**Background**

Small metalwork shops weld brackets, frames and fittings in batches too small for a full-size robot cell. Firms that build welding cells for them need a compact six-axis robot arm with a MIG torch. It stands on a steel table between two fixtures and welds at one while the other is loaded. These firms buy under yearly supply contracts and expect 1,000 arms a year. The control cabinet, welding source and wire feeder are bought separately.

**Goals**

- Carry 7 kg, torch included, at 700 mm from the shoulder axis to the wrist centre. The load's centre may lie 100 mm ahead of the tool face and 60 mm to the side.
- Turn at least 300° about the base, at 250°/s or more.
- Return to a taught point within ±0.1 mm.
- Weld at 200 A, 60 % duty, with 1.2 mm wire and no water cooling. The torch is insulated from the arm.
- Hold any pose when power fails, and let people free the arm without motor power.
- Factory cost of the arm with torch: €9,000.

**Constraints**

- Complete mass up to 75 kg, for the cell's small hoist.
- Footprint up to 270 × 430 mm. The table has four M12 threads at 200 × 350 mm, reached from above.
- Tool face to ISO 9409-1-31.5-4-M5.
- Supply: 200 V, 1 kW.
- Welding fume, spatter and grinding dust, but no water. Motor and sensor wires may not hang outside; the torch's own conduit may.
- ISO 10218-1. A mechanical stop must arrest the base axis at full speed and load.
- The maker has machining, sheet metal, welding, painting and assembly shops. It buys from foundries, forges, moulders, extruders, rubber and gear makers, and electronics assemblers.

The designer's answer:

## What 7 kg at 700 mm asks of each axis

Two links of 350 mm, with the forearm 40 above the elbow axis, reach 350 + √(350² + 40²) = 702 mm. The flange lies 85 ahead of the wrist centre, so the load's centre is 887 mm from the shoulder.

I estimate 14 kg for the lower arm with its drives, 5 for the elbow, 4 for the forearm and 2 for the wrist. Stretched level, the shoulder holds 9.81 × (14×0.16 + 5×0.40 + 4×0.61 + 2×0.72 + 7×0.887) ≈ 140 N m.

| Axis | Holding, N m | Motor × ratio, N m | Reducer rating | Drive rated / peak |
|---|---|---|---|---|
| 1 | none, vertical | 1.27 × 100 = 127 | 178 | 65 / 155 |
| 2 | 140 | 2.39 × 120 = 287 | 178 | 160 / 350 |
| 3 | 57 | 1.27 × 100 = 127 | 87 | 75 / 155 |
| 4 | 14, wrist bent square | 0.48 × 80 = 38 | 22 | 18 / 43 |
| 5 | 14 | 0.32 × 80 = 26 | 22 | 18 / 43 |
| 6 | 7 × 9.81 × 0.06 = 4.1 | 0.32 × 50 = 16 | 5.4 | 5 / 18 |

Motor figures are before losses. Axis 2 keeps 210 N m of its peak for acceleration, so there is no counterweight. At 5,000 rpm a ratio of 100 turns the base at 300°/s; 120 would give 250 with nothing in hand.

## Choices that fix the layout

| Question | Chosen | Rejected, and why |
|---|---|---|
| Reducers | Strain wave, with crossed roller output bearing | Planetary: 5 arcmin of backlash is 1 mm at 700 mm, against ±0.1 |
| Shoulder | Arm between two cheeks, a ball bearing opposite the reducer | Overhung arm: the harness would need a hollow reducer and a belt stage on axis 2 too |
| Motor 3 | Across the lower arm, 190 below the elbow, with a belt | On the elbow axis, behind its reducer: it would end 85 + 118 = 203 from the middle, where the arm's covers end at 110 |
| Motor 5 | In the forearm, 120 behind the wrist, with a belt | On the wrist axis, behind its reducer: it would end 63 + 92 = 155 from the middle, where the forearm's covers end at 84 |
| Torch conduit | Outside, guided behind the elbow | Through the arm: it is 42 across, and even the size 32 hollow reducer has a bore of 36 |
| Link bodies | Sand-cast aluminium | Milled from solid: the lower arm alone needs a block of over 30 kg |

Motor 2 sits on its own axis, inside the lower arm's barrel, where its weight puts no torque on the shoulder. Motor 1 stands upright under the base's deck, 70 off the axis, so the base stays a drum of 234. The connector box and the spread foot lie behind it, over a plate of 240 × 390.

## Two bearings on one axis

On axes 2, 3 and 5 a ball bearing faces the reducer's own bearing, and the two must not fight. The trunnion, elbow and wrist can shift slightly in their registers until the bearing seat runs true within 0.02. The bearing then centres the opposite cheek or stub, which is screwed down where it lies. The two cheeks are then drilled, reamed and pinned.

Reducer 2's output is held to the shoulder by eight M8 on a 55 circle. At peak that is 350 / 0.0275 / 8 = 1.6 kN a screw, carried by friction: 25 kN of preload at 0.15 holds 3.7. Their hardened washers spread the load on the aluminium. Reducer 1's bearing takes 580 N m of tilt, against axis 2's peak of 350.

## Wires through turning joints

The harness runs through hollow reducers on axes 1 and 4, and through hollow journals on 2, 3 and 5. In the lower arm and the forearm, belts stay on the near side and wires on the far side, so they cannot meet. From base to forearm, fine-stranded wires lie loose and greased in a braid, held on both sides of each joint. Axis 1 twists the 330 mm between its ties by 170°, or 515° a metre. Axis 4 twists 280 mm by 270°, or 960° a metre. One jacketed cable for all of them would not last at that.

A board behind the connector plate gathers six encoders and six brakes, which keeps the signal side to one socket.

The torch conduit slides through a ring behind the elbow. It runs 2,450 mm from torch to feeder, in a loop that supplies the length that the wrist winds up. The torch stands 108 off axis 6 so that, turned aside, the conduit passes the forearm cover at any wrist bend.

## A torch that is live inside and dead outside

Current passes through a 35 mm² cable, brass core, copper neck and tip. A laminate body surrounds the core. A 7 mm laminate disc separates the holder from the flange, and its screws pass in glass-epoxy bushes. If the body's insulation fails, the arm is still isolated.

## Stopping the base at full speed

A full-speed run carries about 140 J, rotor included (estimate). The polyurethane sleeve on the stop is 2.75 thick; absorbing the run there would take 140 / 0.00275 = 51 kN. So the fixed stop is a soft steel pin that bends in a closed well and is then replaced. It meets a hardened pin at ±171.4°, just past the software limit of ±170°. At 235 MPa the soft pin's 16 mm root yields fully at 235 × 16³ / 6 = 160 N m, and over the 40° or so that the well leaves it takes up 112 J, short of the 140. The steel's hardening has to make up the rest; unless a sum shows that, the root must be thicker.

## Pieces, materials and processes

| Pieces | Material | Process and what it asks |
|---|---|---|
| Base | Grey iron | Cored sand casting, 6 wall; a stiff seat that no motor has to move |
| Seven link castings | A356-T6 | Sand cast, 2° draft, 2 mm left for milling; dies do not pay at 1,000 a year |
| Covers, wrist cap | PC-ABS | Injection moulded, 2 to 3 wall; one forearm cover fits both sides |
| Motor plates, brackets, connector plate | S235, zinc plated | Laser cut, bent or tapped |
| Stand plate | S235, painted | Laser cut, drilled |
| Base panel | 5052 sheet | Laser cut, rolled |
| Trunnion, stub, pulleys, spacers | 6061-T6 | Turned; pulley grooves milled |
| Torch holder | 6061-T6, black | Turned or milled |
| Tool flange | Stainless 303 | Turned to the ISO face |
| Bending stop pin | S235, zinc plated | Turned, left soft |
| Cable sleeves, mouth liner, torch band, conduit cuff, grip ring and guide | Acetal | Turned |
| Torch body, nut, disc | Phenolic laminate | Turned |
| Current-carrying torch parts, gas nozzle and its seat | Brass, copper | Turned; neck bent |

Bought: servos with brake and absolute encoder, reducers, HTD 5M belts, bearings, seals, buffers, connectors and fasteners. Stock motor frames and the belts' free choice of motor position serve the cost aim, as do the sand castings.

## Closing it against fume

At the reducers, V-rings close the running gaps of axes 1 to 4 and a lip seal that of axis 5. Opposite them, on axes 2, 3 and 5, the ball bearings' own seals do it. Axis 6 relies on the reducer's own seal. Every cover lies on a gasket, but the stand plate, which closes the base's floor, has none in the model yet.

## Order of assembly and service

1. Base: stop pin, reducer 1, motor 1 and belt, then the stand plate.
2. Shoulder, bolted to reducer 1 through a hole in its saddle, which is then capped.
3. Lower arm, built on the bench with drives 2 and 3, slid in from the far side and closed by the shoulder cheek.
4. Elbow and arm cheek, then drive 4, forearm and wrist.
5. Harness, connector plate, covers, torch.

Belts are tensioned by sliding the slotted motor plates. The torch liner pulls out at the front by hand once the diffuser is off.

## Check against the brief

| Target | Verdict |
|---|---|
| 7 kg at 700 mm | Reach met: 702 mm. Torque met on estimated masses: axis 2 holds 140 of its rated 160 N m. The tilt on reducers 4 and 6, which have no second bearing, is to be worked out against their makers' limits and tested. The torch and its holder use about 4 kg of the 7 |
| Base 300°, 250°/s | Met: 340°, 290°/s; the run of the torch conduit's loop at both ends is to be tested |
| ±0.1 mm | To be tested |
| 200 A at 60 % | Cable rated 220 A; heating of the head to be tested |
| Torch insulated | Met by design; to be proved by a voltage test |
| Holds without power | Met: each brake holds its motor's rated torque; the closest is axis 5, with 26 N m against 14 |
| Can be freed by hand | Not met until the release is changed, as below. The brakes lift without motor power, on the cabinet's 24 V, but the force to push each axis through its reducer, and how fast axes 2 and 3 sink, are to be tested |
| 75 kg | Met: 64.7 kg |
| 270 × 430, M12 at 200 × 350 | Met: 240 × 390, bolted from above |
| ISO tool face | Met: four M5 on 31.5, spigot 40, recess 20, pin hole 5 |
| 200 V, 1 kW | To be tested: the motors total 1.9 kW, so 1 kW can only be a cycle average |
| Fume and dust, wires inside | Wires met; sealing to be tested, and I claim no more than IP40, which doesn't cover grinding dust: the stand plate needs its gasket, and the arm a dust test. Spatter on the PC-ABS covers is to be tested too |
| ISO 10218-1, base stop | To be tested, once the soft pin's sum closes |
| €9,000 | Not costed: quotes for drives, reducers and castings are needed first |

Trade-offs, and what else must be settled before I release the model for building:

- Twist on axes 1 and 4 sets the harness's life, still to be found by test; if it is short, axis 4 must turn less.
- Only the base stop is meant for full speed. Those of axes 2, 3 and 5 are to hold the drives' peak torque: on axis 2 that is 350 / 0.08 = 4.4 kN, under which the buffer may give 2 mm, to be checked on its maker's curve; axes 4 and 6 have none, and end at the controller's limits.
- One button lifts all six brakes. It needs the cabinet's service key, and the arm must be slung first. That is too slow for someone who is trapped, and a forgotten sling drops the whole arm: each axis needs its own guarded hold-down button, live without the key. The model still has the single button. To be worked out are a separate feed for each brake on the board, where the button's plug has two contacts and six buttons need seven; the buttons' wires and their places on the connector plate; and a 24 V line from the cabinet that the key doesn't switch.
- The brakes of axes 3, 4 and 5 sit on the motors, so a broken belt lets the link sink. For now they stay there, as is common in small arms: at axis 5's reducer the pulley already ends 2 short of the cover's inside. The manual has these belts checked every six months and changed every two years, or at the first crack or worn tooth, and has the arm propped before anyone works under it. A life test is still to confirm those times. The hazard stays open until a risk assessment clears it; otherwise the brakes must move to the reducers' inputs, under deeper covers.
- At the wrist's limits the conduit bends to about 45 inside, so welding programs keep the wrist within about ±60° of straight. Whether cable and conduit stand 45 is to be asked of their makers; if not, axis 5's limits must come in.
- On axis 5 the torch mount would meet the forearm at −123°, before the stop pin meets its pad at −131°. So the controller ends that side at −120°, and the other at 130°; if it fails to, the mount strikes the forearm. That side's pad must move about 10° nearer, so that the pin meets it first.
- Some axes may reach their ends only after another has moved aside.

design.py (build123d, millimetres) builds the pieces and their assembly, and ends with product, the parts list, where each made piece names the folder of its shop programs. Its other words: bodies: what moves as one, the first standing still; joins: how the copies of a body hold; joints: a tree, each at 0 in the pose drawn; couples: gears, screws, belts and cables; order: each copy with the way it comes from, and how far; show: about six seconds of the product at work; stands: false if it is held, hung or bolted down; mounted: what a wall, door or bench holds; yearly: how many are made in a year; spec: the ratings, loads, sizes and flows of such a product; drives: what moves each axis; tools: tool points with their payload; harnesses: wires and cables with their ends, holds and runs, cut to length; tolerances: datums, sizes and fits that matter, by piece. Part 1 of 5:

FILE: design.py
"""Six-axis welding robot, 7 kg at 700 mm, with a MIG torch.

Belts and reducers lie on the near side (-y), the harness and the support bearings on the far side.
Each link's pieces are drawn in that link's frame. Every cover has a gasket and every axis a seal, against welding fume and grinding dust; the arm is not made for water.
"""
import math
from bisect import bisect
from collections import namedtuple
from functools import cache
from itertools import accumulate

from build123d import *


# ---------------------------------------------------------------- axes and pose
SHOULDER_HEIGHT = 435
ARM_LENGTH = 350
ELBOW_OFFSET = 40
FOREARM_LENGTH = 350
FLANGE_REACH = 85
HOLDER_REGISTER = 5  # the torch holder reaches so far over the flange's spigot
POSE = {1: -4, 2: 17, 3: 22.5, 4: 43, 5: 22.5, 6: -29}  # from the upright lower arm and level forearm
RANGE = {1: (-170, 170), 2: (-100, 135), 3: (-200, 70), 4: (-270, 270), 5: (-120, 130), 6: (-400, 400)}  # at -123 on axis 5 the torch mount would meet the forearm
CENTRE = (0, 0)
AXIS_2 = (0, SHOULDER_HEIGHT)  # x, z on the shoulder
AXIS_3 = (0, ARM_LENGTH)  # x, z on the lower arm
AXIS_4 = (0, ELBOW_OFFSET)  # y, z on the elbow
TORCH_OFFSET = 108  # turned aside, the conduit passes the forearm's cover at any bend of the wrist

BASE = Rot(0, 0, -POSE[1])
ARM = Pos(0, 0, SHOULDER_HEIGHT) * Rot(0, -POSE[2], 0)
ELBOW = ARM * Pos(0, 0, ARM_LENGTH) * Rot(0, -POSE[3], 0)
FOREARM = ELBOW * Pos(-FOREARM_LENGTH, 0, ELBOW_OFFSET) * Rot(POSE[4], 0, 0)
WRIST = FOREARM * Rot(0, POSE[5], 0)
FLANGE = WRIST * Pos(-FLANGE_REACH, 0, 0) * Rot(0, -90, 0) * Rot(0, 0, POSE[6])
TOOL = FLANGE * Pos(0, 0, -HOLDER_REGISTER)
TORCH = TOOL * Pos(TORCH_OFFSET, 0, 0)

# ---------------------------------------------------------------- shop sizes
STOCK = 2  # left on castings for machining
DRAFT = math.tan(math.radians(2))
COVER_WALL = 3
GASKET = 1  # as squeezed
FOAM_SHEET, RUBBER_SHEET = 1.5, 1.2  # as cut
STRIP_WIDTH, STRIP_FREE, STRIP_SQUEEZED = 5, 3, 2  # sponge strip on faces that stay as cast
PLAY = 0.04  # off the shaft of a slip fit
PRESS = 0.03  # a pressed pin's hole is reamed so much under size
BOND_GAP = 0.03  # round a pin that is set with retaining compound
LEAD_IN = 0.5
PITCH = {3: 0.5, 4: 0.7, 5: 0.8, 6: 1, 8: 1.25, 10: 1.5, 12: 1.75}
CLEAR = {3: 3.4, 4: 4.5, 5: 5.5, 6: 6.6, 8: 9, 10: 11, 12: 13.5}
HEAD = {3: 5.5, 4: 7, 5: 8.5, 6: 10, 8: 13, 10: 16}
KEY = {3: 2.5, 4: 3, 5: 4, 6: 5, 8: 6, 10: 8, 12: 8}
WASHER = {3: (7, 0.5), 4: (9, 0.8), 5: (10, 1), 8: (16, 1.6)}
ZERO_NOTCH = 4  # at an axis's zero, a gauge blade drops into a notch on each side of its seam
UP = (Align.CENTER, Align.CENTER, Align.MIN)
DOWN = (Align.CENTER, Align.CENTER, Align.MAX)


# ---------------------------------------------------------------- places and plain solids
def sense(side):
    return -1 if side[0] == "-" else 1


def spot(side, at, level):
    """The point at that level along the side's axis; at holds the other two of x, y, z."""
    k = "XYZ".index(side[-1])
    return Vector(*at[:k], level, *at[k:])


def seat(side, at, level, turn=0):
    """The place of a piece whose z looks toward that side."""
    across = (0, 1, 0) if side[-1] == "X" else (1, 0, 0)
    return Plane(spot(side, at, level), across, spot(side, CENTRE, sense(side))).location * Rot(0, 0, turn)


def seats(side, spots, level, frame=Location()):
    return [frame * seat(side, at, level) for at in spots]


def polar(radius, angle, about=CENTRE):
    return about[0] + radius * math.cos(math.radians(angle)), about[1] + radius * math.sin(math.radians(angle))


def bolt_circle(d, count, about=CENTRE):
    """Holes that straddle the centre lines."""
    return [polar(d / 2, (k + 0.5) * 360 / count, about) for k in range(count)]


def corners(u0, u1, v0, v1):
    return [(u0, v0), (u1, v0), (u1, v1), (u0, v1)]


def shifted(spots, by):
    return [(u + by[0], v + by[1]) for u, v in spots]


def rod(side, at, d, start, end, end_d=None):
    """A cylinder, or a cone that ends at end_d, between two levels."""
    plane = Plane(seat(("+" if end > start else "-") + side[-1], at, start, 7))
    if end_d is None:
        return Solid.make_cylinder(d / 2, abs(end - start), plane)
    return Solid.make_cone(d / 2, end_d / 2, abs(end - start), plane)


def boss(side, at, d, root, tip):
    """A drafted boss, d across at its tip."""
    return rod(side, at, d + 2 * DRAFT * abs(tip - root), root, tip, d)


def ear(about, at, d, foot, root, tip):
    """A drafted lug on the near side, d across at its tip, whose flanks blend into a rim of radius foot."""
    angle = math.degrees(math.atan2(at[1] - about[1], at[0] - about[0]))
    with BuildPart() as lug:
        with BuildSketch(Plane.XZ.offset(-tip)):
            with BuildLine():
                nose = CenterArc(at, d / 2, angle - 50, 100)
                Polyline(nose @ 1, polar(foot, angle + 28, about), polar(foot, angle - 28, about), nose @ 0)
            make_face()
        extrude(amount=tip - root, taper=-2)
    return lug.part


def prism(side, outline, start, end, radius=0):
    face = Face(Wire.make_polygon([spot(side, at, start) for at in outline]))
    return Solid.extrude(face.fillet_2d(radius, face.vertices()) if radius else face, spot(side, CENTRE, end - start))


def slab(side, start, end):
    return prism(side, corners(-600, 600, -600, 600), start, end)


def grown(outline, by):
    """A clockwise outline, moved outward."""
    moved = []
    for before, at, after in zip(outline[-1:] + outline[:-1], outline, outline[1:] + outline[:1]):
        along = ((Vector(at) - Vector(before)).normalized() + (Vector(after) - Vector(at)).normalized()).normalized()
        moved.append((at[0] - by * along.Y, at[1] + by * along.X))
    return moved


def curve(side, outline, level, like=None):
    """A smooth closed curve through an outline, paced like another, in six stretches that join tangentially."""
    like, count = like or outline, len(outline)
    points = [spot(side, at, level) for at in outline * 2]
    steps = [math.dist(a, b) for a, b in zip(like, like[1:] + like[:1])] * 2

    def heading(k):
        before, after = (points[k] - points[k - 1]) / steps[k - 1], (points[k + 1] - points[k]) / steps[k]
        return (before * steps[k] + after * steps[k - 1]).normalized() * (before.length + after.length) / 2

    def stretch(a, b):
        run = [0, *accumulate(steps[a:b])]
        return Edge.make_spline(points[a:b + 1], [heading(a) * run[-1], heading(b) * run[-1]], parameters=[s / run[-1] for s in run], scale=False)

    joins = [1 + count * k // 6 for k in range(7)]
    return Wire([stretch(a, b) for a, b in zip(joins, joins[1:])])


def skin(side, sections):
    """A loft through (level, outline) sections."""
    return Solid.make_loft([curve(side, outline, level, sections[0][1]) for level, outline in sections], ruled=len(sections) == 2)


def spaced(points, count):
    """So many points at even steps along a line of points, without its last."""
    run = [0, *accumulate(math.dist(a, b) for a, b in zip(points, points[1:]))]
    steps = [(bisect(run, s := run[-1] * k / count) - 1, s) for k in range(count)]
    return [tuple(a + (b - a) * (s - run[i]) / (run[i + 1] - run[i]) for a, b in zip(points[i], points[i + 1])) for i, s in steps]


def oval(half, low, high, full):
    """A section across x: an ellipse if full is 2, squarer as it rises."""
    rays = [polar(1, k * 15 - 90) for k in range(24)]
    reach = [(abs(u) ** full + abs(v) ** full) ** (-1 / full) for u, v in rays]
    return [(half * u * r, (low + high) / 2 + (high - low) / 2 * v * r) for (u, v), r in zip(rays, reach)]


def hull(rows):
    """A loft along x through rows of x, half width, bottom, top and fullness."""
    return skin("X", [(x, oval(*sizes)) for x, *sizes in rows])


def turned(profile):
    """A round piece from (diameter, z) points."""
    with BuildPart() as piece:
        with BuildSketch(Plane.XZ):
            Polygon(*[(d / 2, z) for d, z in profile], align=None)
        revolve(axis=Axis.Z)
    return piece.part


# ---------------------------------------------------------------- machined features
# side: where the tool comes from; top, floor and level are measured along that axis.
Flat = namedtuple("Flat", "side outline top floor")  # an open face
Pocket = namedtuple("Pocket", "side outline top floor radius")
Bore = namedtuple("Bore", "side spots d top floor fit cored", defaults=(False, 0))  # cored: the hole that is there before
Spigot = namedtuple("Spigot", "side at d outer top floor fit", defaults=(False,))
Drilled = namedtuple("Drilled", "side spots d top floor")
Reamed = namedtuple("Reamed", "side spots d top floor through", defaults=(False,))
Tapped = namedtuple("Tapped", "side spots d top floor through", defaults=(False,))
BackFace = namedtuple("BackFace", "side at d hole level")  # cut from behind, through the hole
Slot = namedtuple("Slot", "side d start end top floor")
ArcSlot = namedtuple("ArcSlot", "side d radius half_angle top floor")  # about the centre
Casting = namedtuple("Casting", "outer room")
Moulding = namedtuple("Moulding", "outer beyond inner wells")  # beyond: all behind the rim; inner: the hollow with it


def pilot(cut):
    """The drill that goes before a tap or reamer, and the level that its full diameter reaches."""
    d, past = (cut.d - PITCH[cut.d], 3 * PITCH[cut.d]) if isinstance(cut, Tapped) else (round(cut.d - 0.2, 1), 1)
    return d, cut.floor - sense(cut.side) * past


def slot_outline(cut):
    half = cut.d / 2
    if isinstance(cut, Slot):
        heading = math.degrees(math.atan2(cut.end[1] - cut.start[1], cut.end[0] - cut.start[0]))
        ends, flanks = [(cut.end, heading), (cut.start, heading + 180)], [[], []]
    else:
        ends = [(polar(cut.radius, way * cut.half_angle), way * (cut.half_angle + 90)) for way in (1, -1)]
        flanks = [[(cut.radius - half, 0)], [(cut.radius + half, 0)]]
    first, second = ([polar(half, heading + turn, at) for turn in (-90, 0, 90)] for at, heading in ends)
    strokes = [first, [first[-1], *flanks[0], second[0]], second, [second[-1], *flanks[1], first[0]]]
    return Wire([(Edge.make_line if len(stroke) == 2 else Edge.make_three_point_arc)(*(spot(cut.side, at, cut.floor) for at in stroke)) for stroke in strokes])


def zero_notch(side, about, angle, inner, outer, top, depth=3):
    """Runs outward between two radii."""
    return Slot(side, ZERO_NOTCH, polar(inner, angle, about), polar(outer, angle, about), top, top - sense(side) * depth)


def removed(cut):
    """The solids that a feature takes away."""
    side, s = cut.side, sense(cut.side)
    if isinstance(cut, (Flat, Pocket)):
        return [prism(side, cut.outline, cut.floor, cut.top + s, getattr(cut, "radius", 0))]
    if isinstance(cut, BackFace):
        return [rod(side, cut.at, cut.d, cut.level, cut.level - 2 * s * STOCK)]
    if isinstance(cut, (Slot, ArcSlot)):
        return [Solid.extrude(Face(slot_outline(cut)), spot(side, CENTRE, cut.top + s - cut.floor))]
    if isinstance(cut, Spigot):
        edge = cut.top - s * LEAD_IN
        kept = rod(side, cut.at, cut.d, cut.floor, edge if cut.fit else cut.top + s)
        if cut.fit:
            kept += rod(side, cut.at, cut.d, edge, edge + 2 * s, cut.d - 4)
        return [rod(side, cut.at, cut.outer, cut.floor, cut.top + s) - kept]
    depth = abs(cut.top - cut.floor)
    mouth = [(cut.d + 2 * LEAD_IN + 0.6, 0.3), (cut.d, -LEAD_IN)] if isinstance(cut, Reamed) or getattr(cut, "fit", False) else [(cut.d, 0.3)]
    bottom = [(0, -depth)]
    if not getattr(cut, "through", True):
        d, level = pilot(cut)
        deep = abs(cut.top - level)
        bottom = [(d, -depth), (d, -deep), (0, -deep - d / 2 * math.tan(math.radians(20)))]
    tool = turned([(0, 0.3), *mouth, (cut.d, -depth), *bottom])
    return [seat(side, at, cut.top, 11) * tool for at in cut.spots]


def machine(cuts):
    """Cuts the features into the piece that is being built."""
    for cut in cuts:
        add(removed(cut), mode=Mode.SUBTRACT, clean=False)


def well(side, at, screw, foot, tip, collar=0):
    """A cover's screw well, which stands on the link at foot: its boss, and the hollow in it."""
    s = sense(side)
    floor = foot + s * COVER_WALL
    hollow = boss(side, at, HEAD[screw] + 1, tip, floor) + boss(side, at, CLEAR[screw], floor, foot - s * collar)
    return boss(side, at, HEAD[screw] + 5, tip, foot), hollow


def slope_seat(a, b, share):
    """The place on a slope that runs from a to b in x and z, with z square to it."""
    x, z = (u + share * (v - u) for u, v in zip(a, b))
    return Pos(x, 0, z) * Rot(0, -math.degrees(math.atan2(b[1] - a[1], b[0] - a[0])), 0)


# ---------------------------------------------------------------- servo motors
# Frames, lengths with brake, pilots, bolt circles and shafts are those of compact stock motors; each comes with its DIN 6885 key.
Motor = namedtuple("Motor", "watts torque frame length pilot pcd screw shaft shaft_length flange grams")
MOTOR_100 = Motor(100, 0.32, 40, 92, 30, 46, 4, 8, 25, 6, 650)
MOTOR_150 = Motor(150, 0.48, 40, 104, 30, 46, 4, 8, 25, 6, 750)
MOTOR_400 = Motor(400, 1.27, 60, 118, 50, 70, 5, 14, 28, 7, 1600)
MOTOR_750 = Motor(750, 2.39, 80, 122, 70, 90, 6, 19, 32, 8, 2700)
MOTORS = {1: MOTOR_400, 2: MOTOR_750, 3: MOTOR_400, 4: MOTOR_150, 5: MOTOR_100, 6: MOTOR_100}
ENCODER_LENGTH = 20
SOCKET_BLOCK = (6.5, 20, 10)
SHAFT_KEY = {8: (3, 1.2), 14: (5, 2), 19: (6, 2.5)}  # by shaft: the key's width, and how far it stands out
KEY_START, KEY_PLAY = 9, 0.2
SHAFT_SHOULDER = 3  # from the motor's face to the step on its shaft


def motor_socket(motor):
    """The middle of the motor's two sockets, which look back along the encoder."""
    return seat("-Z", (motor.frame / 2 + SOCKET_BLOCK[0] / 2, 0), ENCODER_LENGTH - motor.length)


def key_top(shaft):
    return shaft / 2 + SHAFT_KEY[shaft][1]


def shaft_key(shaft, start, end):
    half = SHAFT_KEY[shaft][0] / 2 - 0.01
    return prism("X", corners(-half, half, start, end), 0, key_top(shaft), half - 0.1)


def keyway(shaft, start, end):
    half = SHAFT_KEY[shaft][0] / 2
    return prism("Z", corners(0, key_top(shaft) + KEY_PLAY, -half, half), start, end)


@cache
def make_servo_case(motor):
    body = motor.length - ENCODER_LENGTH
    with BuildPart() as case:
        with BuildSketch():
            RectangleRounded(motor.frame, motor.frame, motor.frame * 0.12)
        extrude(amount=-body)
        with BuildSketch(Plane.XY.offset(-motor.flange)):  # corners relieved for the screws
            with PolarLocations(motor.pcd / 2 + 5, 4, 45):
                SlotCenterToCenter(10, HEAD[motor.screw] + 1.5)
        extrude(amount=-body, mode=Mode.SUBTRACT)
        with Locations((0, 0, -body)):
            Cylinder(min(motor.frame / 2 - 2, 24), ENCODER_LENGTH, align=DOWN)
        fillet(case.edges().sort_by(Axis.Z)[0], 4)
        with Locations((motor.frame / 2 + SOCKET_BLOCK[0] / 2, 0, -body)):
            Box(*SOCKET_BLOCK, align=UP)
        fillet(case.edges().filter_by(Axis.Z).group_by(Axis.X)[-1], 2.5)
        Cylinder((motor.pilot - PLAY) / 2, 2.5, align=UP)
        Cylinder(motor.shaft / 2 + 1.55, 2 * body - 10, mode=Mode.SUBTRACT)
        with PolarLocations(motor.pcd / 2, 4, 45):
            Hole(CLEAR[motor.screw] / 2)
    return case.part


@cache
def make_servo_shaft(motor):
    with BuildPart() as shaft:
        add(rod("Z", CENTRE, motor.shaft - 0.02, 0, motor.shaft_length))
        chamfer(shaft.edges().filter_by(GeomType.CIRCLE), LEAD_IN)
        add(rod("Z", CENTRE, motor.shaft + 3, ENCODER_LENGTH + 5.2 - motor.length, SHAFT_SHOULDER))
        add(shaft_key(motor.shaft, KEY_START, motor.shaft_length - 1))
    return shaft.part


# ---------------------------------------------------------------- strain wave reducers
# The flange's back lies on z = 0 and the output looks up. Hollow units take a pulley on their input, the others a motor or a plain shaft.
Reducer = namedtuple("Reducer", "size ratio torque od flange pcd count screw body depth out_z out_d out_pcd out_count out_screw grams bore in_d in_pcd in_z motor", defaults=(0, 0, 0, 0, None))
REDUCER_32 = Reducer(32, 120, 178, 134, 10, 123, 12, 5, 110, 10, 38, 80, 55, 8, 8, 3200, motor=MOTOR_750)
REDUCER_32_HOLLOW = Reducer(32, 100, 178, 142, 10, 130, 12, 5, 110, 27.5, 29, 96, 60, 12, 5, 3100, 36, 50, 43, -33.5)  # the light type; its bearing takes 580 N m of tilt
REDUCER_25 = Reducer(25, 100, 87, 115, 9, 102, 12, 4, 90, 23.5, 25, 76, 57, 12, 4, 2050, 29, 42, 35.5, -29.5)
REDUCER_17 = Reducer(17, 80, 22, 84, 7, 74, 12, 3, 63, 28.5, 20, 54, 40, 12, 3, 1000, 19, 32, 25.5, -35.5)
REDUCER_17_SHORT = Reducer(17, 80, 22, 79, 7, 71, 12, 3, 63, 3, 30, 48, 27, 8, 4, 680, in_d=8, in_z=-17)
REDUCER_14 = Reducer(14, 50, 5.4, 73, 7, 65, 8, 3, 56, 28, 12, 52, 46, 8, 3, 520, motor=MOTOR_100)
REDUCERS = {1: REDUCER_32_HOLLOW, 2: REDUCER_32, 3: REDUCER_25, 4: REDUCER_17, 5: REDUCER_17_SHORT, 6: REDUCER_14}
REGISTER = 3  # depth of the recess that centres a link on an output
OUTPUT_RECESS = 20  # centres the tool flange
VRing = namedtuple("VRing", "size section body fitted")  # type VA
V_RINGS = {110: VRing(110, 7, 7.9, 10.2), 90: VRing(90, 6, 6.8, 8.7), 63: VRing(65, 5, 5.5, 6.7)}  # by the seat's diameter
LIP_SEAL = (REDUCER_17_SHORT.body, 75, 6)  # axis 5's: its reducer goes in after the wrist, through the seal
INPUT_PROUD = 0.5  # a wave generator stands so far out of its housing


def wave_generator_d(unit):
    return unit.bore + 5 if unit.bore else unit.size + 8


def output_pin(unit):
    """The dowel that clocks a link on the output: it stands between two screws, half in each. It is set with retaining compound, so that no press bears on the rollers."""
    return (5, 12) if unit.size > 20 else (3, 8)


def output_pin_at(unit, angle=0, about=CENTRE):
    return polar(max(unit.out_pcd / 2, 20), angle, about)


def output_pin_hole(unit, side, about, angle, face, through=None):
    d, length = output_pin(unit)
    return Reamed(side, [output_pin_at(unit, angle, about)], d, face, face - sense(side) * (through or length / 2 + 0.5), bool(through))


def pin_slot(side, d, radius, angle, top, floor):
    """Runs outward, so that a dowel in it clocks the piece but does not centre it."""
    return Slot(side, d, polar(radius - 0.5, angle), polar(radius + 0.5, angle), top, floor - sense(side) * 0.5)


def output_pin_slot(unit, side, angle, top, floor):
    return pin_slot(side, output_pin(unit)[0], output_pin_at(unit)[0], angle, top, floor)


def output_root(unit):
    return max(unit.out_z - 19, 1)


@cache
def make_reducer_housing(unit):
    with BuildPart() as housing:
        add(rod("Z", CENTRE, unit.body - PLAY, -unit.depth, unit.out_z - REGISTER - 1))
        chamfer(housing.edges().filter_by(GeomType.CIRCLE), LEAD_IN)
        Cylinder((unit.od - PLAY) / 2, unit.flange, align=UP)
        with Locations(bolt_circle(unit.pcd, unit.count)):
            Hole(CLEAR[unit.screw] / 2)
        add(rod("Z", CENTRE, unit.out_d + 0.1, output_root(unit) - 0.2, unit.out_z), mode=Mode.SUBTRACT)
        Hole(wave_generator_d(unit) / 2 + 0.05)
        if unit.motor:
            add(rod("Z", CENTRE, unit.motor.pilot, -unit.depth, 3 - unit.depth), mode=Mode.SUBTRACT)
            add([rod("Z", at, unit.motor.screw, -unit.depth, 10 - unit.depth) for at in bolt_circle(unit.motor.pcd, 4)], mode=Mode.SUBTRACT)
    return housing.part


@cache
def make_reducer_output(unit):
    with BuildPart() as output:
        add(rod("Z", CENTRE, unit.out_d - PLAY, output_root(unit), unit.out_z))
        chamfer(output.edges().filter_by(GeomType.CIRCLE), LEAD_IN)
        with Locations(Plane.XY.offset(unit.out_z)):
            with Locations(bolt_circle(unit.out_pcd, unit.out_count)):
                Hole(unit.out_screw / 2, unit.out_screw + 6)
            with Locations(output_pin_at(unit)):
                Hole((output_pin(unit)[0] + BOND_GAP) / 2, output_pin(unit)[1] / 2)
            Hole(OUTPUT_RECESS / 2, 4)
        add(rod("Z", CENTRE, wave_generator_d(unit) + 0.6, 0, unit.out_z if unit.bore else output_root(unit) + 5), mode=Mode.SUBTRACT)
    return output.part


@cache
def make_wave_generator(unit):
    with BuildPart() as shaft:
        start = 3.5 - unit.depth if unit.motor else -unit.depth - INPUT_PROUD
        add(rod("Z", CENTRE, wave_generator_d(unit), start, unit.out_z - 1 if unit.bore else output_root(unit) + 4.7))
        if unit.motor:  # a keyed bore takes the motor's shaft
            bottom = unit.motor.shaft_length - unit.depth + 0.5
            add([rod("Z", CENTRE, unit.motor.shaft, start, bottom), keyway(unit.motor.shaft, start, bottom)], mode=Mode.SUBTRACT)
        else:
            add(rod("Z", CENTRE, unit.in_d - 0.02, unit.in_z, start))
        if unit.bore:
            Hole(unit.bore / 2)
            add([rod("Z", at, 3, unit.in_z, unit.in_z + 5) for at in bolt_circle(unit.in_pcd, 6)], mode=Mode.SUBTRACT)
        elif unit.in_d:
            add(shaft_key(unit.in_d, unit.in_z + 1, unit.in_z + 13))
    return shaft.part


@cache
def make_v_ring(seat_d):
    """Sits on a reducer's body, under the next link's face on z = 0. Bore and lip are drawn slacker than they sit."""
    ring, d = V_RINGS[seat_d], seat_d - PLAY
    bore, rim, back, neck = d - 1.6, d + 2 * ring.section, -ring.fitted, ring.body - ring.fitted
    root = back + 0.6 * ring.body
    return turned([(bore, back), (rim, back), (rim, root), (d + ring.section, root + 0.2), (rim, -0.5), (rim, 0.5), (rim - 1.2, 0.5), (d + 2.5, neck - 1.2), (d, neck - 0.4), (bore, neck - 0.4)])


def make_lip_seal():
    """Its back lies on z = 0, and the cone behind its lip leads the reducer in. Lip and rubber skin are drawn free."""
    d, od, width = LIP_SEAL
    case = [(d + 3, 0), (od + 0.2, 0), (od + 0.2, width - 1), (od - 0.6, width), (od - 3, width), (od - 3, 1.5)]
    return turned([*case, (d + 4.5, 1.5), (d + 3, width - 0.8), (d + 0.8, width - 0.8), (d - 1, width - 1.7)])


# ---------------------------------------------------------------- belt stages, HTD 5M
BELT_PITCH, BELT_WIDTH = 5, 9
PITCH_LINE = 0.57  # above the pulley's tips
BELT_BACK = 1.1
GROOVE_RADIUS, GROOVE_DEPTH, GROOVE_FLANK, TOOTH_RADIUS = 1.6, 2.2, 6, 0.48
PULLEY_BACK, PULLEY_FLANGE, PULLEY_WEB = -1.5, 1, 8
PULLEY_TRACK = BELT_WIDTH + 1.5  # between the two flanges of a stage, one on each pulley
PULLEY_WIDTH, PULLEY_MIDDLE = PULLEY_FLANGE + PULLEY_TRACK, PULLEY_FLANGE + PULLEY_TRACK / 2
FLANGE_FLARE = 0.4  # leads the belt in at 11 degrees
Stage = namedtuple("Stage", "teeth centres")
STAGES = {1: Stage(40, 70), 3: Stage(32, 190), 4: Stage(24, 40), 5: Stage(24, 120)}
SET_SCREW = (4, 8)


def tip_d(teeth):
    return round(teeth * BELT_PITCH / math.pi - 2 * PITCH_LINE, 2)


def pulley_ends(hub):
    """A negative hub lies behind the flange, a positive one beyond the teeth."""
    return PULLEY_BACK + min(hub, 0), PULLEY_WIDTH + max(hub, 0)


def pulley_profile(teeth, bore, register=0, hub=0):
    """Outside and inside of a pulley's blank; a register lies in the flange's back, with its floor on z = 0."""
    tips, (back, front), hub_d = tip_d(teeth), pulley_ends(hub), bore + 10
    wheel = [(tips + 4, PULLEY_BACK), (tips + 4, PULLEY_FLANGE - FLANGE_FLARE), (tips, PULLEY_FLANGE), (tips, PULLEY_WIDTH)]
    outside = [(hub_d, back), (hub_d, PULLEY_BACK)] * (hub < 0) + wheel + [(hub_d, PULLEY_WIDTH), (hub_d, front)] * (hub > 0)
    mouth = [(register + 0.6, back), (register, back + 0.3), (register, 0), (bore, 0)] if register else [(bore + 2 * LEAD_IN, back), (bore, back + LEAD_IN)]
    return outside, [*mouth, (bore, front - LEAD_IN), (bore + 2 * LEAD_IN, front)]


def round_piece(profile):
    outside, inside = profile
    return turned(outside + (inside[::-1] or [(0, outside[-1][1]), (0, outside[0][1])]))


def groove_flank(teeth):
    """One side of the groove on +x: the root's centre, the flank's two ends, the centre of the tooth's rounding, and where that meets the tips."""
    tips, flank = tip_d(teeth) / 2, math.radians(GROOVE_FLANK)
    root = (tips - GROOVE_DEPTH + GROOVE_RADIUS, 0)
    angle = GROOVE_FLANK + math.degrees(math.asin((GROOVE_RADIUS + TOOTH_RADIUS - root[0] * math.sin(flank)) / (tips - TOOTH_RADIUS)))
    rounding = polar(tips - TOOTH_RADIUS, angle)
    return root, polar(GROOVE_RADIUS, GROOVE_FLANK + 90, root), polar(TOOTH_RADIUS, GROOVE_FLANK - 90, rounding), rounding, polar(tips, angle)


def grooves(teeth):
    root, low, high, rounding, tip = groove_flank(teeth)
    bottom, clear = (root[0] - GROOVE_RADIUS, 0), tip[0] + 1
    with BuildSketch() as groove:
        with BuildLine():
            TangentArc(bottom, low, tangent=(0, 1))
            Line(low, high)
            TangentArc(high, tip, tangent=polar(1, GROOVE_FLANK))
            Polyline(tip, (clear, tip[1]), (clear, 0))
            mirror(about=Plane.XZ)
        make_face()
    with BuildPart() as cutters:
        with BuildSketch(Plane.XY.offset(PULLEY_FLANGE)):
            with PolarLocations(0, teeth):
                add(groove.sketch)
        extrude(amount=PULLEY_WIDTH, dir=(0, 0, 1))
    return cutters.part


def motor_pulley_cuts(teeth, bore):
    """The key carries the torque; the set screw bears on it, and takes up its play."""
    return [Tapped("+X", [(0, PULLEY_MIDDLE)], SET_SCREW[0], tip_d(teeth) / 2, bore / 2 - 1, True)]


def reducer_pulley_cuts(unit):
    """The larger pulleys have room to sink their screws' heads."""
    web = PULLEY_WEB if unit.size > 20 else PULLEY_WIDTH
    recess = [Bore("+Z", [CENTRE], unit.in_pcd + HEAD[3] + 0.5, PULLEY_WIDTH, web, cored=unit.bore)] if web < PULLEY_WIDTH else []
    return [*recess, Drilled("+Z", bolt_circle(unit.in_pcd, 6), CLEAR[3], web, 0)]


@cache
def make_motor_pulley(teeth, bore, hub):
    """The hub stops on the shaft's shoulder, which sets the belt's track."""
    with BuildPart() as pulley:
        add(round_piece(pulley_profile(teeth, bore, hub=hub)))
        add(grooves(teeth), mode=Mode.SUBTRACT)
        add(keyway(bore, *pulley_ends(hub)), mode=Mode.SUBTRACT)
        machine(motor_pulley_cuts(teeth, bore))
    return pulley.part


@cache
def make_reducer_pulley(teeth, unit):
    with BuildPart() as pulley:
        add(round_piece(pulley_profile(teeth, unit.bore, unit.in_d)))
        add(grooves(teeth), mode=Mode.SUBTRACT)
        machine(reducer_pulley_cuts(unit))
    return pulley.part


def make_belt(stage):
    """Round pulleys at the origin and at x = centres."""
    radius, wrap = stage.teeth * BELT_PITCH / (2 * math.pi), stage.teeth * BELT_PITCH / 2
    tooth = [(-1.6, 0), (-1.5, 0.9), (-0.9, 1.8), (0, 2.06), (0.9, 1.8), (1.5, 0.9), (1.6, 0)]

    def point(run, below):
        half, run = divmod(run, stage.centres + wrap)
        x, y = (run, radius - below) if run < stage.centres else polar(radius - below, 90 - 180 * (run - stage.centres) / wrap, (stage.centres, 0))
        return (stage.centres - x, -y) if half % 2 else (x, y)

    with BuildPart() as belt:
        with BuildSketch():
            with Locations((stage.centres / 2, 0)):
                SlotCenterToCenter(stage.centres, 2 * (radius + BELT_BACK))
            count = stage.teeth + 2 * stage.centres // BELT_PITCH
            Polygon(*[point(k * BELT_PITCH + u, PITCH_LINE - 0.04 + v) for k in range(count) for u, v in tooth][::-1], align=None, mode=Mode.SUBTRACT)
        extrude(amount=BELT_WIDTH / 2, both=True)
    return belt.part


# ---------------------------------------------------------------- motor plates and cable guides
# The motor's face lies on z = 0, and +x points to the reducer. The slots tension the belt.
Plate = namedtuple("Plate", "motor thickness outline slots screw tapped", defaults=((),))
SLOT_TRAVEL = 3
PLATES = {
    1: Plate(MOTOR_400, 5, [(-31, -28), (-31, 28), (-18, 53), (20, 53), (31, 31), (31, 8), (56, 8), (56, -8), (31, -8), (31, -31), (20, -53), (-18, -53)], corners(-10, 12, -45, 45), 5, [(51, 0)]),
    3: Plate(MOTOR_400, 5, [(-31, -31), (-31, 31), (-23, 37), (-23, 49), (23, 49), (31, 31), (31, -31), (23, -49), (-23, -49), (-23, -37)], corners(-15, 15, -42, 42), 5),
    4: Plate(MOTOR_150, 4, [(-20, -20), (-20, 20), (-10, 39), (4, 39), (21, 21), (21, -21), (4, -39), (-10, -39)], [(-4, -32), (-4, 32)], 5),
    5: Plate(MOTOR_100, 4, [(-21, -26), (-21, 26), (-14, 35), (14, 35), (21, 26), (21, -26), (14, -35), (-14, -35)], corners(-8, 8, -29, 29), 4),
}
BRACKET_SHEET, BRACKET_WIDTH, BRACKET_FOOT = 1.5, 10, 14
LONG_TONGUE, SHORT_TONGUE = 77, 37
BRACKET_HOLE = 9  # from the tongue's outer face
BRACKET_TIE = 5  # from the tongue's end
TIE_SLOT = (5, 4)
SLEEVE_OVERHANG = 16.5  # past the reducer's input, through its pulley
STANDOFFS, SPACER_D = {1: 40, 4: 20}, 16  # by axis
TRIM_WALL, TRIM_LIP = 1.5, 4  # of the rubber channel on a cut edge


def make_motor_plate(plate):
    with BuildPart() as piece:
        with BuildSketch() as blank:
            Polygon(*plate.outline, align=None)
            fillet(blank.vertices(), 2)
            Circle(plate.motor.pilot / 2 + 0.1, mode=Mode.SUBTRACT)
            with Locations(bolt_circle(plate.motor.pcd, 4)):
                Circle(plate.motor.screw / 2, mode=Mode.SUBTRACT)
            for at in plate.tapped:
                with Locations(at):
                    Circle(2, mode=Mode.SUBTRACT)
            with Locations(plate.slots):
                SlotCenterToCenter(SLOT_TRAVEL, CLEAR[plate.screw], mode=Mode.SUBTRACT)
        extrude(amount=plate.thickness, dir=(0, 0, 1))
    return piece.part


@cache
def make_harness_bracket(tongue):
    """The foot lies on z = 0 round its screw; the tongue hangs down at +x."""
    t, out = BRACKET_SHEET, BRACKET_HOLE
    with BuildPart() as bracket:
        with BuildSketch(Plane.XZ) as angle:
            Polygon((out - BRACKET_FOOT, 0), (out - t, 0), (out - t, -tongue), (out, -tongue), (out, t), (out - BRACKET_FOOT, t), align=None)
            fillet(angle.vertices().sort_by_distance((out, t))[0], 2 * t)
            fillet(angle.vertices().sort_by_distance((out - t, 0))[0], t)
        extrude(amount=BRACKET_WIDTH / 2, both=True)
        Hole(CLEAR[4] / 2)
        with BuildSketch(Plane.YZ):
            with Locations((0, BRACKET_TIE - tongue)):
                SlotOverall(*TIE_SLOT)
        extrude(amount=out, mode=Mode.SUBTRACT)
    return bracket.part


def sleeve_collar(unit):
    return unit.out_pcd - 9


def sleeve_profile(unit):
    """Lines the spinning bore; its collar is shut in between the output and the next link."""
    d, collar, end = unit.bore - 2, sleeve_collar(unit) + 0.06, unit.in_z - unit.out_z - SLEEVE_OVERHANG
    outside = [(d, end), (d, 0), (collar, 0), (collar, REGISTER - LEAD_IN), (collar - 2 * LEAD_IN, REGISTER)]
    return outside, [(d - 3, end), (d - 4, end + 1.5), (d - 4, 0), (d + 1, REGISTER)]


def spacer_profile(length):
    """Leads the motor's heat into the casting."""
    return [(SPACER_D, 0), (SPACER_D, length)], [(CLEAR[5], 0), (CLEAR[5], length)]


@cache
def make_motor_spacer(length):
    return round_piece(spacer_profile(length))


def make_cable_sleeve(unit):
    return round_piece(sleeve_profile(unit))


# ---------------------------------------------------------------- small standard parts
TRUNNION_BEARING = (100, 125, 13)  # 6820
ELBOW_BEARING = (80, 100, 10)  # 6816
WRIST_BEARING = (30, 42, 7)  # 6806
BUFFER_D, BUFFER_HEIGHT, BUFFER_THREAD, BUFFER_STUD = 25, 8, 6, 9
Stop = namedtuple("Stop", "pin length reach sleeve radius")  # a hardened pin meets polyurethane; axes 4 and 6 make more than a turn, and end at the controller's limits
STOPS = {1: Stop(12, 40, 12, 17, 97), 5: Stop(6, 16, 6.5, None, 31)}
BENDING_SHANK, BENDING_SEAT, BENDING_ROOT, BENDING_REACH = 18, 30, 16, 49
BENDING_PIN_PROFILE = ([(BENDING_SHANK - 1, -BENDING_SEAT), (BENDING_SHANK + PRESS, 2 - BENDING_SEAT), (BENDING_SHANK + PRESS, 0), (21, 0), (21, 1.5), (BENDING_SHANK, 1.5), (BENDING_ROOT, 3),
                        (STOPS[1].pin, BENDING_REACH - STOPS[1].reach), (STOPS[1].pin, BENDING_REACH - LEAD_IN), (STOPS[1].pin - 2 * LEAD_IN, BENDING_REACH)], [])
STOP_PAD_D, STOP_PAD_HEIGHT = 12, 8  # axis 5's pin is bare, and meets a pad at each end of its slot
CLIP_WALL, CLIP_REACH = 2, 13
PLUG_PROFILE = ([(5, -7), (6, -6.5), (6, -2), (4.6, -2), (4.6, 0), (16, 0), (16, 1.5), (15, 2), (10, 2), (10, 8), (8, 9)], [])
PLUG_FLATS = 8


@cache
def make_cap_screw(d, length):
    with BuildPart() as screw:
        Cylinder(HEAD[d] / 2, d, align=UP)
        chamfer(screw.edges().sort_by(Axis.Z)[-1], d / 10)
        Cylinder(d / 2, length, align=DOWN)
        with BuildSketch(Plane.XY.offset(d)):
            RegularPolygon(KEY[d] / 2, 6, major_radius=False)
        extrude(amount=-0.55 * d, mode=Mode.SUBTRACT)
    return screw.part


@cache
def make_washer_screw(d, length):
    """A cap screw with a captive, hardened washer, which bears on z = 0."""
    washer, thickness = WASHER[d]
    with BuildPart() as screw:
        Cylinder(washer / 2, thickness, align=UP)
        with Locations((0, 0, thickness)):
            add(make_cap_screw(d, length))
    return screw.part


@cache
def make_button_screw():
    with BuildPart() as screw:
        add(turned([(0, -10), (4, -10), (4, 0), (7.6, 0), (7.6, 0.4), (6.2, 1.5), (3.6, 2.2), (0, 2.2)]))
        with BuildSketch(Plane.XY.offset(0.8)):
            RegularPolygon(1.25, 6, major_radius=False)
        extrude(amount=2, mode=Mode.SUBTRACT)
    return screw.part


@cache
def make_foot_screw():
    with BuildPart() as screw:
        add(turned([(0, -30), (12, -30), (12, -7.4), (26.8, 0), (0, 0)]))
        with BuildSketch():
            RegularPolygon(KEY[12] / 2, 6, major_radius=False)
        extrude(amount=-4.5, mode=Mode.SUBTRACT)
    return screw.part


@cache
def make_set_screw():
    with BuildPart() as screw:
        Cylinder(SET_SCREW[0] / 2, SET_SCREW[1], align=DOWN)
        with BuildSketch():
            RegularPolygon(1, 6, major_radius=False)
        extrude(amount=-2, mode=Mode.SUBTRACT)
    return screw.part


@cache
def make_dowel(d, length):
    with BuildPart() as pin:
        Cylinder(d / 2, length, align=UP)
        chamfer(pin.edges().filter_by(GeomType.CIRCLE), LEAD_IN)
    return pin.part


@cache
def make_diamond_pin():
    """Its head is relieved along x, toward the round dowel, so that the holes' pitch may scatter by 0.05."""
    head = rod("Z", CENTRE, 5.98, 7, 18) & prism("Z", [(2.2, 0), (0, 4), (-2.2, 0), (0, -4)], 7, 18)
    with BuildPart() as pin:
        add(make_dowel(6.02, 16))
        add(rod("Z", CENTRE, 8, 7.5, 17) - head, mode=Mode.SUBTRACT)
    return pin.part


@cache
def make_standoff(d, length):
    """Hexagonal, with a stud below z = 0 and a thread in its top."""
    with BuildPart() as post:
        with BuildSketch():
            RegularPolygon(HEAD[d] / 2, 6, major_radius=False)
        extrude(amount=length)
        Cylinder(d / 2, d, align=DOWN)
        with Locations((0, 0, length)):
            Hole(d / 2, 10)
    return post.part


@cache
def make_bearing_ring(sizes, outer):
    bore, od, width = sizes
    seat_d, hand = (od, 1) if outer else (bore, -1)
    land = (bore + od) / 2 + 0.06 * hand
    race = [(land, width), (land, 0.7 * width), (land + 2, 0.6 * width), (land + 2, 0.4 * width), (land, 0.3 * width), (land, 0)]
    return turned([(seat_d - hand, 0), (seat_d, 0.5), (seat_d, width - 0.5), (seat_d - hand, width), *race])


@cache
def make_buffer():
    return turned([(0, -BUFFER_STUD), (BUFFER_THREAD, -BUFFER_STUD), (BUFFER_THREAD, 0), (BUFFER_D, 0), (BUFFER_D, BUFFER_HEIGHT - 1), (BUFFER_D - 2, BUFFER_HEIGHT), (0, BUFFER_HEIGHT)])


def make_bending_stop_pin():
    return round_piece(BENDING_PIN_PROFILE)


def make_stop_sleeve(stop):
    return turned(corners(stop.pin - 0.5, stop.sleeve, 0, stop.reach))


@cache
def make_stop_pad():
    return turned(corners(0, STOP_PAD_D + 0.4, 0, STOP_PAD_HEIGHT))


def make_sealing_cap(d):
    """Two barbed ribs grip the cored hole."""
    return turned([(0, 0), (d - 1, 0), (d - 1, -1), (d + 1.6, -1), (d - 1, -3.5), (d + 1.6, -3.5), (d - 2, -7), (d - 5, -7), (d - 5, -2), (0, -2)])


@cache
def make_hole_plug(d):
    """Its head lies on z = 0, and its two ribs grip the drilled hole."""
    return turned([(0, 1.2), (d + 2, 1.2), (d + 3.4, 0), (d - 0.6, 0), (d - 0.6, -1), (d + 1.2, -1), (d - 0.6, -3.5), (d + 1.2, -3.5), (d - 1, -7), (0, -7)])


def clip_eye(d):
    """Where the bundle lies in a P-clip: it runs along y."""
    return Pos(CLIP_REACH, 0, d / 2 + CLIP_WALL)


@cache
def make_p_clip(d):
    with BuildPart() as clip:
        with BuildSketch(Plane.XZ):
            Polygon(*corners(-5, CLIP_REACH, 0, CLIP_WALL - 0.4), align=None)
            with Locations((CLIP_REACH, d / 2 + CLIP_WALL)):
                Circle(d / 2 + CLIP_WALL - 0.1)
                Circle(d / 2, mode=Mode.SUBTRACT)
        extrude(amount=5, both=True)
        Hole(CLEAR[4] / 2)
    return clip.part


@cache
def make_calibration_plug():
    with BuildPart() as plug:
        add(round_piece(PLUG_PROFILE))
        with Locations((0, PLUG_FLATS, 5), (0, -PLUG_FLATS, 5)):  # spanner flats
            Box(20, PLUG_FLATS, 5, align=UP, mode=Mode.SUBTRACT)
    return plug.part


# ---------------------------------------------------------------- base
DRUM_D = 234
DRUM_WALL = 6
STAND_THICKNESS, STAND_EDGE = 12, 1
STAND_HALF, STAND_FAR, STAND_RADIUS = 120, 270, 6  # the plate reaches as far in front of axis 1 as to each side
STAND_ANCHORS = corners(-100, 100, -100, 250)
FOOT_D, FOOT_TOP, BASE_FLOOR = 224, 34, 21
FOOT_SCREWS, FOOT_BOSS_TOP = corners(-68, 68, -68, 68), 44
FOOT_HALF, FOOT_SEAT, FOOT_BOLTS = 106, 26, [(-92, 172), (92, 172)]  # the foot spreads behind the drum, under the connector box
MOTOR_1_HATCH = corners(-120, 10, -56, 56)  # in the floor; the stand plate closes it
FOOT_PINS = [polar(100, angle) for angle in (22.5, 270)]
FOOT_PIN_HOLE, FOOT_SINK = 6.1, 27.4
BASE_TOP = 217
DECK, DECK_UNDER = 200, 186  # seats of reducer 1 and of motor 1's spacers
STOP_1_AT, STOP_1_SEAT = (STOPS[1].radius, 0), BASE_TOP - 1 - BENDING_REACH  # the two pins meet at 171.4 degrees each way
WELL_INNER, WELL_FLOOR, WELL_MOUTH = 85, 12, 35  # the closed well that the pin bends in: x of its inner wall, and its half widths
NOTCH_1 = 30
TIE_HOLES = [polar(88, angle) for angle in (70, 160, 250, 328)]  # for the rods that hold the casting on the mill; plugs close them in the deck
FLOOR_HOLES, FLOOR_HOLE_D = TIE_HOLES[:1] + TIE_HOLES[2:], 16  # the rods' heads pass the floor; one lies in the hatch
MOTOR_1_AT = (-STAGES[1].centres, 0)
PANEL_SHEET, PANEL_MIDDLE, PANEL_HALF_ANGLE, PANEL_BOTTOM = 2, 184, 53, 44
PANEL_SCREW_ANGLE, PANEL_SCREW_LEVELS = 44, (59, 206)
PANEL_SCREWS = [Rot(0, 0, PANEL_MIDDLE + way * PANEL_SCREW_ANGLE) * seat("+X", (0, z), DRUM_D / 2) for way in (1, -1) for z in PANEL_SCREW_LEVELS]
SEAM = 1.2  # round flush panels
PANEL_BACKING = 9  # the wall, with panel and gasket
PORT_FACE, PORT_HEIGHT = 190, 110  # the connector box on the far side
PORT_SIZE, PORT_WINDOW = 140, 116
PORT_SCREWS = [(u, v) for u in (-64, 0, 64) for v in (-64, 0, 64) if u or v]
BASE_CUTS = [
    Flat("-Z", corners(-115, 115, -115, PORT_FACE + 5), STAND_THICKNESS - STOCK, STAND_THICKNESS),
    Tapped("-Z", FOOT_SCREWS, 12, STAND_THICKNESS, 34),
    Drilled("-Z", FOOT_BOLTS, CLEAR[10], STAND_THICKNESS, FOOT_SEAT + STOCK),
    Reamed("-Z", FOOT_PINS, 6, STAND_THICKNESS, 22),
    Pocket("-X", corners(-64, 64, DECK_UNDER - 26, DECK_UNDER), -118, -46, 11),
    Flat("+Z", corners(-120, 120, -120, 120), BASE_TOP + STOCK, BASE_TOP),
    Bore("+Z", [CENTRE], REDUCERS[1].od + 14, DECK + STOCK, DECK, cored=106),
    Bore("+Z", [CENTRE], REDUCERS[1].body, DECK, DECK_UNDER - 3, True, 106),
    Bore("+Z", [STOP_1_AT], 23, STOP_1_SEAT + STOCK, STOP_1_SEAT),
    Tapped("+Z", bolt_circle(REDUCERS[1].pcd, 12), REDUCERS[1].screw, DECK, DECK_UNDER, True),
    Reamed("+Z", [STOP_1_AT], BENDING_SHANK, STOP_1_SEAT, STOP_1_SEAT - BENDING_SEAT - 1, True),
    Tapped("+Z", shifted(PLATES[1].slots, MOTOR_1_AT), 5, DECK + STOCK, DECK_UNDER, True),
    zero_notch("+Z", CENTRE, NOTCH_1, DRUM_D / 2 - 1.5, DRUM_D / 2 + 4, BASE_TOP),
]

def stand_outline():
    with BuildSketch() as outline:
        Polygon(*corners(-STAND_HALF, STAND_HALF, -STAND_HALF, STAND_FAR), align=None)
        fillet(outline.vertices(), STAND_RADIUS)
    return outline.sketch


def make_stand_plate():
    with BuildPart() as plate:
        extrude(stand_outline(), STAND_THICKNESS)
        chamfer(plate.edges().group_by(Axis.Z)[-1], STAND_EDGE)
        for spots, d in ((STAND_ANCHORS, CLEAR[12]), (FOOT_PINS, FOOT_PIN_HOLE), (FOOT_BOLTS, 10)):
            with Locations(spots):
                Hole(d / 2)
        with Locations(seats("-Z", FOOT_SCREWS, 0)):
            CounterSinkHole(CLEAR[12] / 2, FOOT_SINK / 2, counter_sink_angle=90)
    return plate.part


def panel_sector(deep, shallow, margin=0, top=None):
    """The panel's outline, larger by a margin, between two depths under the drum's skin."""
    half_angle = PANEL_HALF_ANGLE + math.degrees(2 * margin / DRUM_D)
    with BuildPart() as sector:
        with BuildSketch(Plane.XZ.rotated((0, 0, PANEL_MIDDLE - half_angle))):
            Polygon(*corners(DRUM_D / 2 - deep, DRUM_D / 2 - shallow, PANEL_BOTTOM - margin, top or BASE_TOP + margin), align=None)
        revolve(axis=Axis.Z, revolution_arc=2 * half_angle)
    return sector.part


def stop_well(wall):
    """The well's room, or with a wall its outside."""
    floor, mouth = STOP_1_SEAT + STOCK - wall, DECK + STOCK - wall
    flank = [(WELL_FLOOR + wall / 2, floor), (WELL_MOUTH + wall / 2, mouth), (WELL_MOUTH + wall / 2, mouth + 4)]
    return prism("X", flank + [(-y, z) for y, z in flank[::-1]], WELL_INNER - wall, DRUM_D / 2) & rod("Z", CENTRE, DRUM_D - 2 * DRUM_WALL - 2 + wall, 0, BASE_TOP)


def port_outline(size):
    return corners(-size / 2, size / 2, PORT_HEIGHT - size / 2, PORT_HEIGHT + size / 2)


BASE_CUTS += [
    Flat("+Y", port_outline(PORT_SIZE + 4), PORT_FACE + STOCK, PORT_FACE),
    Tapped("+Y", shifted(PORT_SCREWS, (0, PORT_HEIGHT)), 4, PORT_FACE, PORT_FACE - 8),
    *(Pocket("+Y", corners(x - 20, x + 20, FOOT_SEAT, FOOT_SEAT + 24), PORT_FACE + STOCK, y - 14, 11) for x, y in FOOT_BOLTS),
]


@cache
def base_casting():
    bottom, top, inside = STAND_THICKNESS - STOCK, BASE_TOP + STOCK, DRUM_D - 2 * DRUM_WALL
    with BuildPart() as outer:
        add(turned([(0, bottom), (FOOT_D, bottom), (FOOT_D, STAND_THICKNESS + 2), (DRUM_D, FOOT_TOP), (DRUM_D, top), (0, top)]))
        add(prism("Y", port_outline(PORT_SIZE), 60, PORT_FACE + STOCK, 8))
        add(prism("Z", corners(-FOOT_HALF, FOOT_HALF, 0, PORT_FACE - STOCK), bottom, FOOT_SEAT + STOCK, 10))
        add([prism("X", corners(80, PORT_FACE - 4, FOOT_SEAT, PORT_HEIGHT - PORT_SIZE / 2 + 3), x - 3.5, x + 3.5) for x in (-56, 56)])  # ribs tie the box to the foot
        add(panel_sector(PANEL_SHEET + STRIP_SQUEEZED, -5, SEAM, top), mode=Mode.SUBTRACT)
        add(panel_sector(PANEL_BACKING, PANEL_SHEET, -STRIP_WIDTH - 2))  # the land that the panel is screwed down on
    with BuildPart() as room:
        add(turned([(0, BASE_FLOOR), (206, BASE_FLOOR), (212, BASE_FLOOR + 3), (inside, 40), (inside, 188), (inside - 12, 194), (156, 194), (144, 187), (106, 187),
                    (106, DECK + STOCK), (inside - 6, DECK + STOCK), (inside, DECK + 5), (inside, top + 5), (0, top + 5)]))
        add(panel_sector(PANEL_BACKING, 0, DRUM_WALL, top), mode=Mode.SUBTRACT)
        add(prism("X", corners(-72, 64, 60, DECK_UNDER + 1), -125, -70, 12))
        add(prism("Z", MOTOR_1_HATCH, bottom - 5, 50, 20) & rod("Z", CENTRE, 211, 0, 60))
        add([prism("Y", port_outline(PORT_WINDOW), 60, PORT_FACE + 7, 6), prism("Y", port_outline(PORT_SIZE - 12), 60, PORT_FACE - 13, 6)])
        add([rod("Z", (x * out, y * out), d, bottom, FOOT_BOSS_TOP) for x, y in FOOT_SCREWS for d, out in ((24, 1), (14, 1.13))], mode=Mode.SUBTRACT)
        add([rod("Z", (x * 1.03, y * 1.03), 18, bottom, 28) for x, y in FOOT_PINS], mode=Mode.SUBTRACT)
        add([rod("Z", at, SPACER_D + 1, DECK_UNDER - STOCK, 195) for at in shifted(PLATES[1].slots, MOTOR_1_AT)], mode=Mode.SUBTRACT)
        add([stop_well(DRUM_WALL), rod("Z", STOP_1_AT, BENDING_SHANK + 15, STOP_1_SEAT - BENDING_SEAT, STOP_1_SEAT + 4)], mode=Mode.SUBTRACT)
        add(prism("X", corners(-WELL_FLOOR, WELL_FLOOR, STOP_1_SEAT - BENDING_SEAT, STOP_1_SEAT), STOPS[1].radius, DRUM_D / 2), mode=Mode.SUBTRACT)
        add(stop_well(0))
    return Casting(outer.part, room.part)


def make_base():
    with BuildPart() as base:
        add(base_casting().outer)
        add(base_casting().room, mode=Mode.SUBTRACT)
        machine([Drilled("+Z", TIE_HOLES, CLEAR[6], DECK + STOCK, DECK_UNDER), Drilled("-Z", FLOOR_HOLES, FLOOR_HOLE_D, STAND_THICKNESS, BASE_FLOOR + 1), *BASE_CUTS])
        with Locations(PANEL_SCREWS):
            Hole(2, 13)
    return base.part


def make_base_panel():
    with BuildPart() as panel:
        add(panel_sector(PANEL_SHEET, 0))
        with Locations(PANEL_SCREWS):
            Hole(CLEAR[4] / 2, 5)
    return panel.part


def make_panel_gasket():
    floor = PANEL_SHEET + STRIP_SQUEEZED
    with BuildPart() as gasket:
        add(panel_sector(floor, floor - STRIP_FREE, -1))
        add(panel_sector(PANEL_BACKING, 0, -1 - STRIP_WIDTH), mode=Mode.SUBTRACT)
    return gasket.part


# ---------------------------------------------------------------- connector plate and board
PORT = BASE * seat("+Y", (0, PORT_HEIGHT), PORT_FACE + GASKET, 180)  # z looks out, y up
PORT_SHEET = 4
POWER_AT, POWER_CUTOUT = (-18, -34), (52, 35)
POWER_SCREWS = shifted(corners(-35, 35, -16, 16), POWER_AT)  # bulkhead housing 6B: 70 x 32
SIGNAL_AT, SIGNAL_HOLE, SIGNAL_PCD = (40, -34), 24, 36  # M27 square flange
SIGNAL_SCREWS = bolt_circle(SIGNAL_PCD, 4, SIGNAL_AT)
BUTTON_AT, BUTTON_HOLE = (26, 4), 12
EARTH_AT, BOND_AT, EARTH_LUG, LOCK_WASHER = (-26, -4), (-26, 12), 0.8, 0.5
BOARD_SIZE, BOARD_THICKNESS, BOARD_STANDOFF = (106, 62), 1.6, 40
BOARD_HOLES = corners(-48, 48, -26, 26)
BOARD_AT, CELL_AT = (0, 24), (8, 21.5)
CELL_HOLES = shifted([(-23.25, -6), (23.25, 6)], CELL_AT)  # AA holder
ENCODER_NETS = ("+5V", "GND", "VBAT", "SCREEN", "DATA{}+", "DATA{}-")
BOARD_PLUGS = {  # place, and the net on each pin
    **{f"J{k}": ((14 * k - 49, -20), [net.format(k) for net in ENCODER_NETS]) for k in MOTORS},
    "J7": ((30, -4), [net for k in MOTORS for net in (f"BRAKE{k}", "GND")]),
    "J8": ((-25, -6), ["+24V", "PERMIT", "GND", "GND", *(f"LIFT{k}" for k in MOTORS), *(net.format(k) for k in MOTORS for net in ENCODER_NETS[3:])]),
    "J9": ((-42, 12), ["ARMED", "RELEASE"]),
}
BOARD = PORT * Pos(*BOARD_AT, -BOARD_STANDOFF) * Rot(0, 180, 0)


def make_connector_plate():
    with BuildPart() as plate:
        with BuildSketch():
            RectangleRounded(PORT_SIZE, PORT_SIZE, 8)
            with Locations(POWER_AT):
                RectangleRounded(*POWER_CUTOUT, 2, mode=Mode.SUBTRACT)
        extrude(amount=PORT_SHEET)
        for spots, d in ((PORT_SCREWS, CLEAR[4]), ([SIGNAL_AT], SIGNAL_HOLE + 0.3), ([BUTTON_AT], BUTTON_HOLE), ([*POWER_SCREWS, EARTH_AT, BOND_AT], 4), (SIGNAL_SCREWS + shifted(BOARD_HOLES, BOARD_AT), 3)):
            with Locations(spots):
                Hole(d / 2)
    return plate.part


def make_connector_gasket():
    with BuildPart() as gasket:
        with BuildSketch():
            RectangleRounded(PORT_SIZE, PORT_SIZE, 8)
            RectangleRounded(PORT_WINDOW, PORT_WINDOW, 6, mode=Mode.SUBTRACT)
            with Locations(PORT_SCREWS):
                Circle(CLEAR[4] / 2, mode=Mode.SUBTRACT)
        extrude(amount=RUBBER_SHEET)
    return gasket.part


def make_power_socket():
    with BuildPart() as socket:
        with BuildSketch():
            RectangleRounded(80, 43, 4)
            with Locations(shifted(POWER_SCREWS, (-POWER_AT[0], -POWER_AT[1]))):
                Circle(CLEAR[4] / 2, mode=Mode.SUBTRACT)
        extrude(amount=4)
        with BuildSketch():
            RectangleRounded(57, 41, 5)
        extrude(amount=27)
        with BuildSketch(Plane.XY.offset(27)):
            RectangleRounded(50, 34, 3)
        extrude(amount=-14, mode=Mode.SUBTRACT)
        with BuildSketch(Plane.XY.offset(13)):
            with GridLocations(7, 7, 6, 4):
                Circle(0.8)
        extrude(amount=9)
        with BuildSketch():
            RectangleRounded(POWER_CUTOUT[0] - 2, POWER_CUTOUT[1] - 2, 2)
        extrude(amount=-12)
    return socket.part


def make_signal_socket():
    with BuildPart() as socket:
        with BuildSketch():
            RectangleRounded(32, 32, 3)
            with PolarLocations(SIGNAL_PCD / 2, 4, 45):
                Circle(CLEAR[3] / 2, mode=Mode.SUBTRACT)
        extrude(amount=3)
        add(turned([(0, -12), (SIGNAL_HOLE, -12), (SIGNAL_HOLE, 1), (27, 1), (27, 22), (23, 22), (23, 10), (0, 10)]))
    return socket.part


def make_earth_screw():
    return make_cap_screw(4, 6)


def make_earth_lock_washer():
    with BuildPart() as washer:
        with BuildSketch():
            Circle(4)
            Circle(2.15, mode=Mode.SUBTRACT)
            with PolarLocations(4, 11):
                Rectangle(2, 0.4, mode=Mode.SUBTRACT)
        extrude(amount=LOCK_WASHER)
    return washer.part


def make_brake_button():
    """The plunger lies 4 below the rim of its guard."""
    return turned([(0, -15), (10, -15), (10, -10), (BUTTON_HOLE, -10), (BUTTON_HOLE, 0), (18, 0), (18, 6), (15, 6), (14, 1.5), (9, 1.5), (9, 2), (0, 2)])


def make_interface_board():
    with BuildPart() as board:
        Box(*BOARD_SIZE, BOARD_THICKNESS, align=UP)
        with Locations(BOARD_HOLES):
            Hole(1.6)
        with Locations(CELL_HOLES):
            Hole(1.3)
    return board.part


# ---------------------------------------------------------------- shoulder
SKIRT_BOTTOM = BASE_TOP + 1
CHEEK_RADIUS = 71
SHOULDER_WALL, SADDLE_WALL = 8, 6.5
CHEEK_GAP = 71.5  # from the middle to each cheek
SHOULDER_FRONT = [(-156, 203), (-135, 246), (-112, 286), (-88, 322), (-68, 352), (-59, 379), (-64, 404)]  # before the scoop is cut
SHOULDER_BACK = [(74, 432), (86, 386), (102, 331), (119, 285), (135, 240), (147, 203)]
SHOULDER_EDGE = ((250, 14), (390, 27))  # height and radius of the rounded edge, at the skirt and on the cheeks
# On each side of the scoop a crescent flares out: its outline at the cheek's inner face, and how much wider it is 40 further out.
FACET = [(-128, 248), (-170, 262), (-190, 320), (-170, 400), (-110, 436), (-66, 410), (-50, 380), (-43, 357), (-43.5, 334), (-54.5, 309), (-74, 287), (-97, 265)]
FACET_FLARE = [26, 20, 10, 5, 3, 3, 8, 12, 16, 21, 25, 27]
SADDLE = [(-150, 243), (-117, 251), (-92, 263), (-67, 283), (-44, 305), (-20, 323), (10, 335), (45, 332), (78, 316), (105, 291), (135, 252)]  # the scoop, which runs on between the cheeks
SADDLE_DISH = [6, 7, 10, 15, 14, 10, 8, 8, 14, 28, 50]  # how much higher it lies at the cheeks than in the middle
SCOOP_EDGE = 2.5
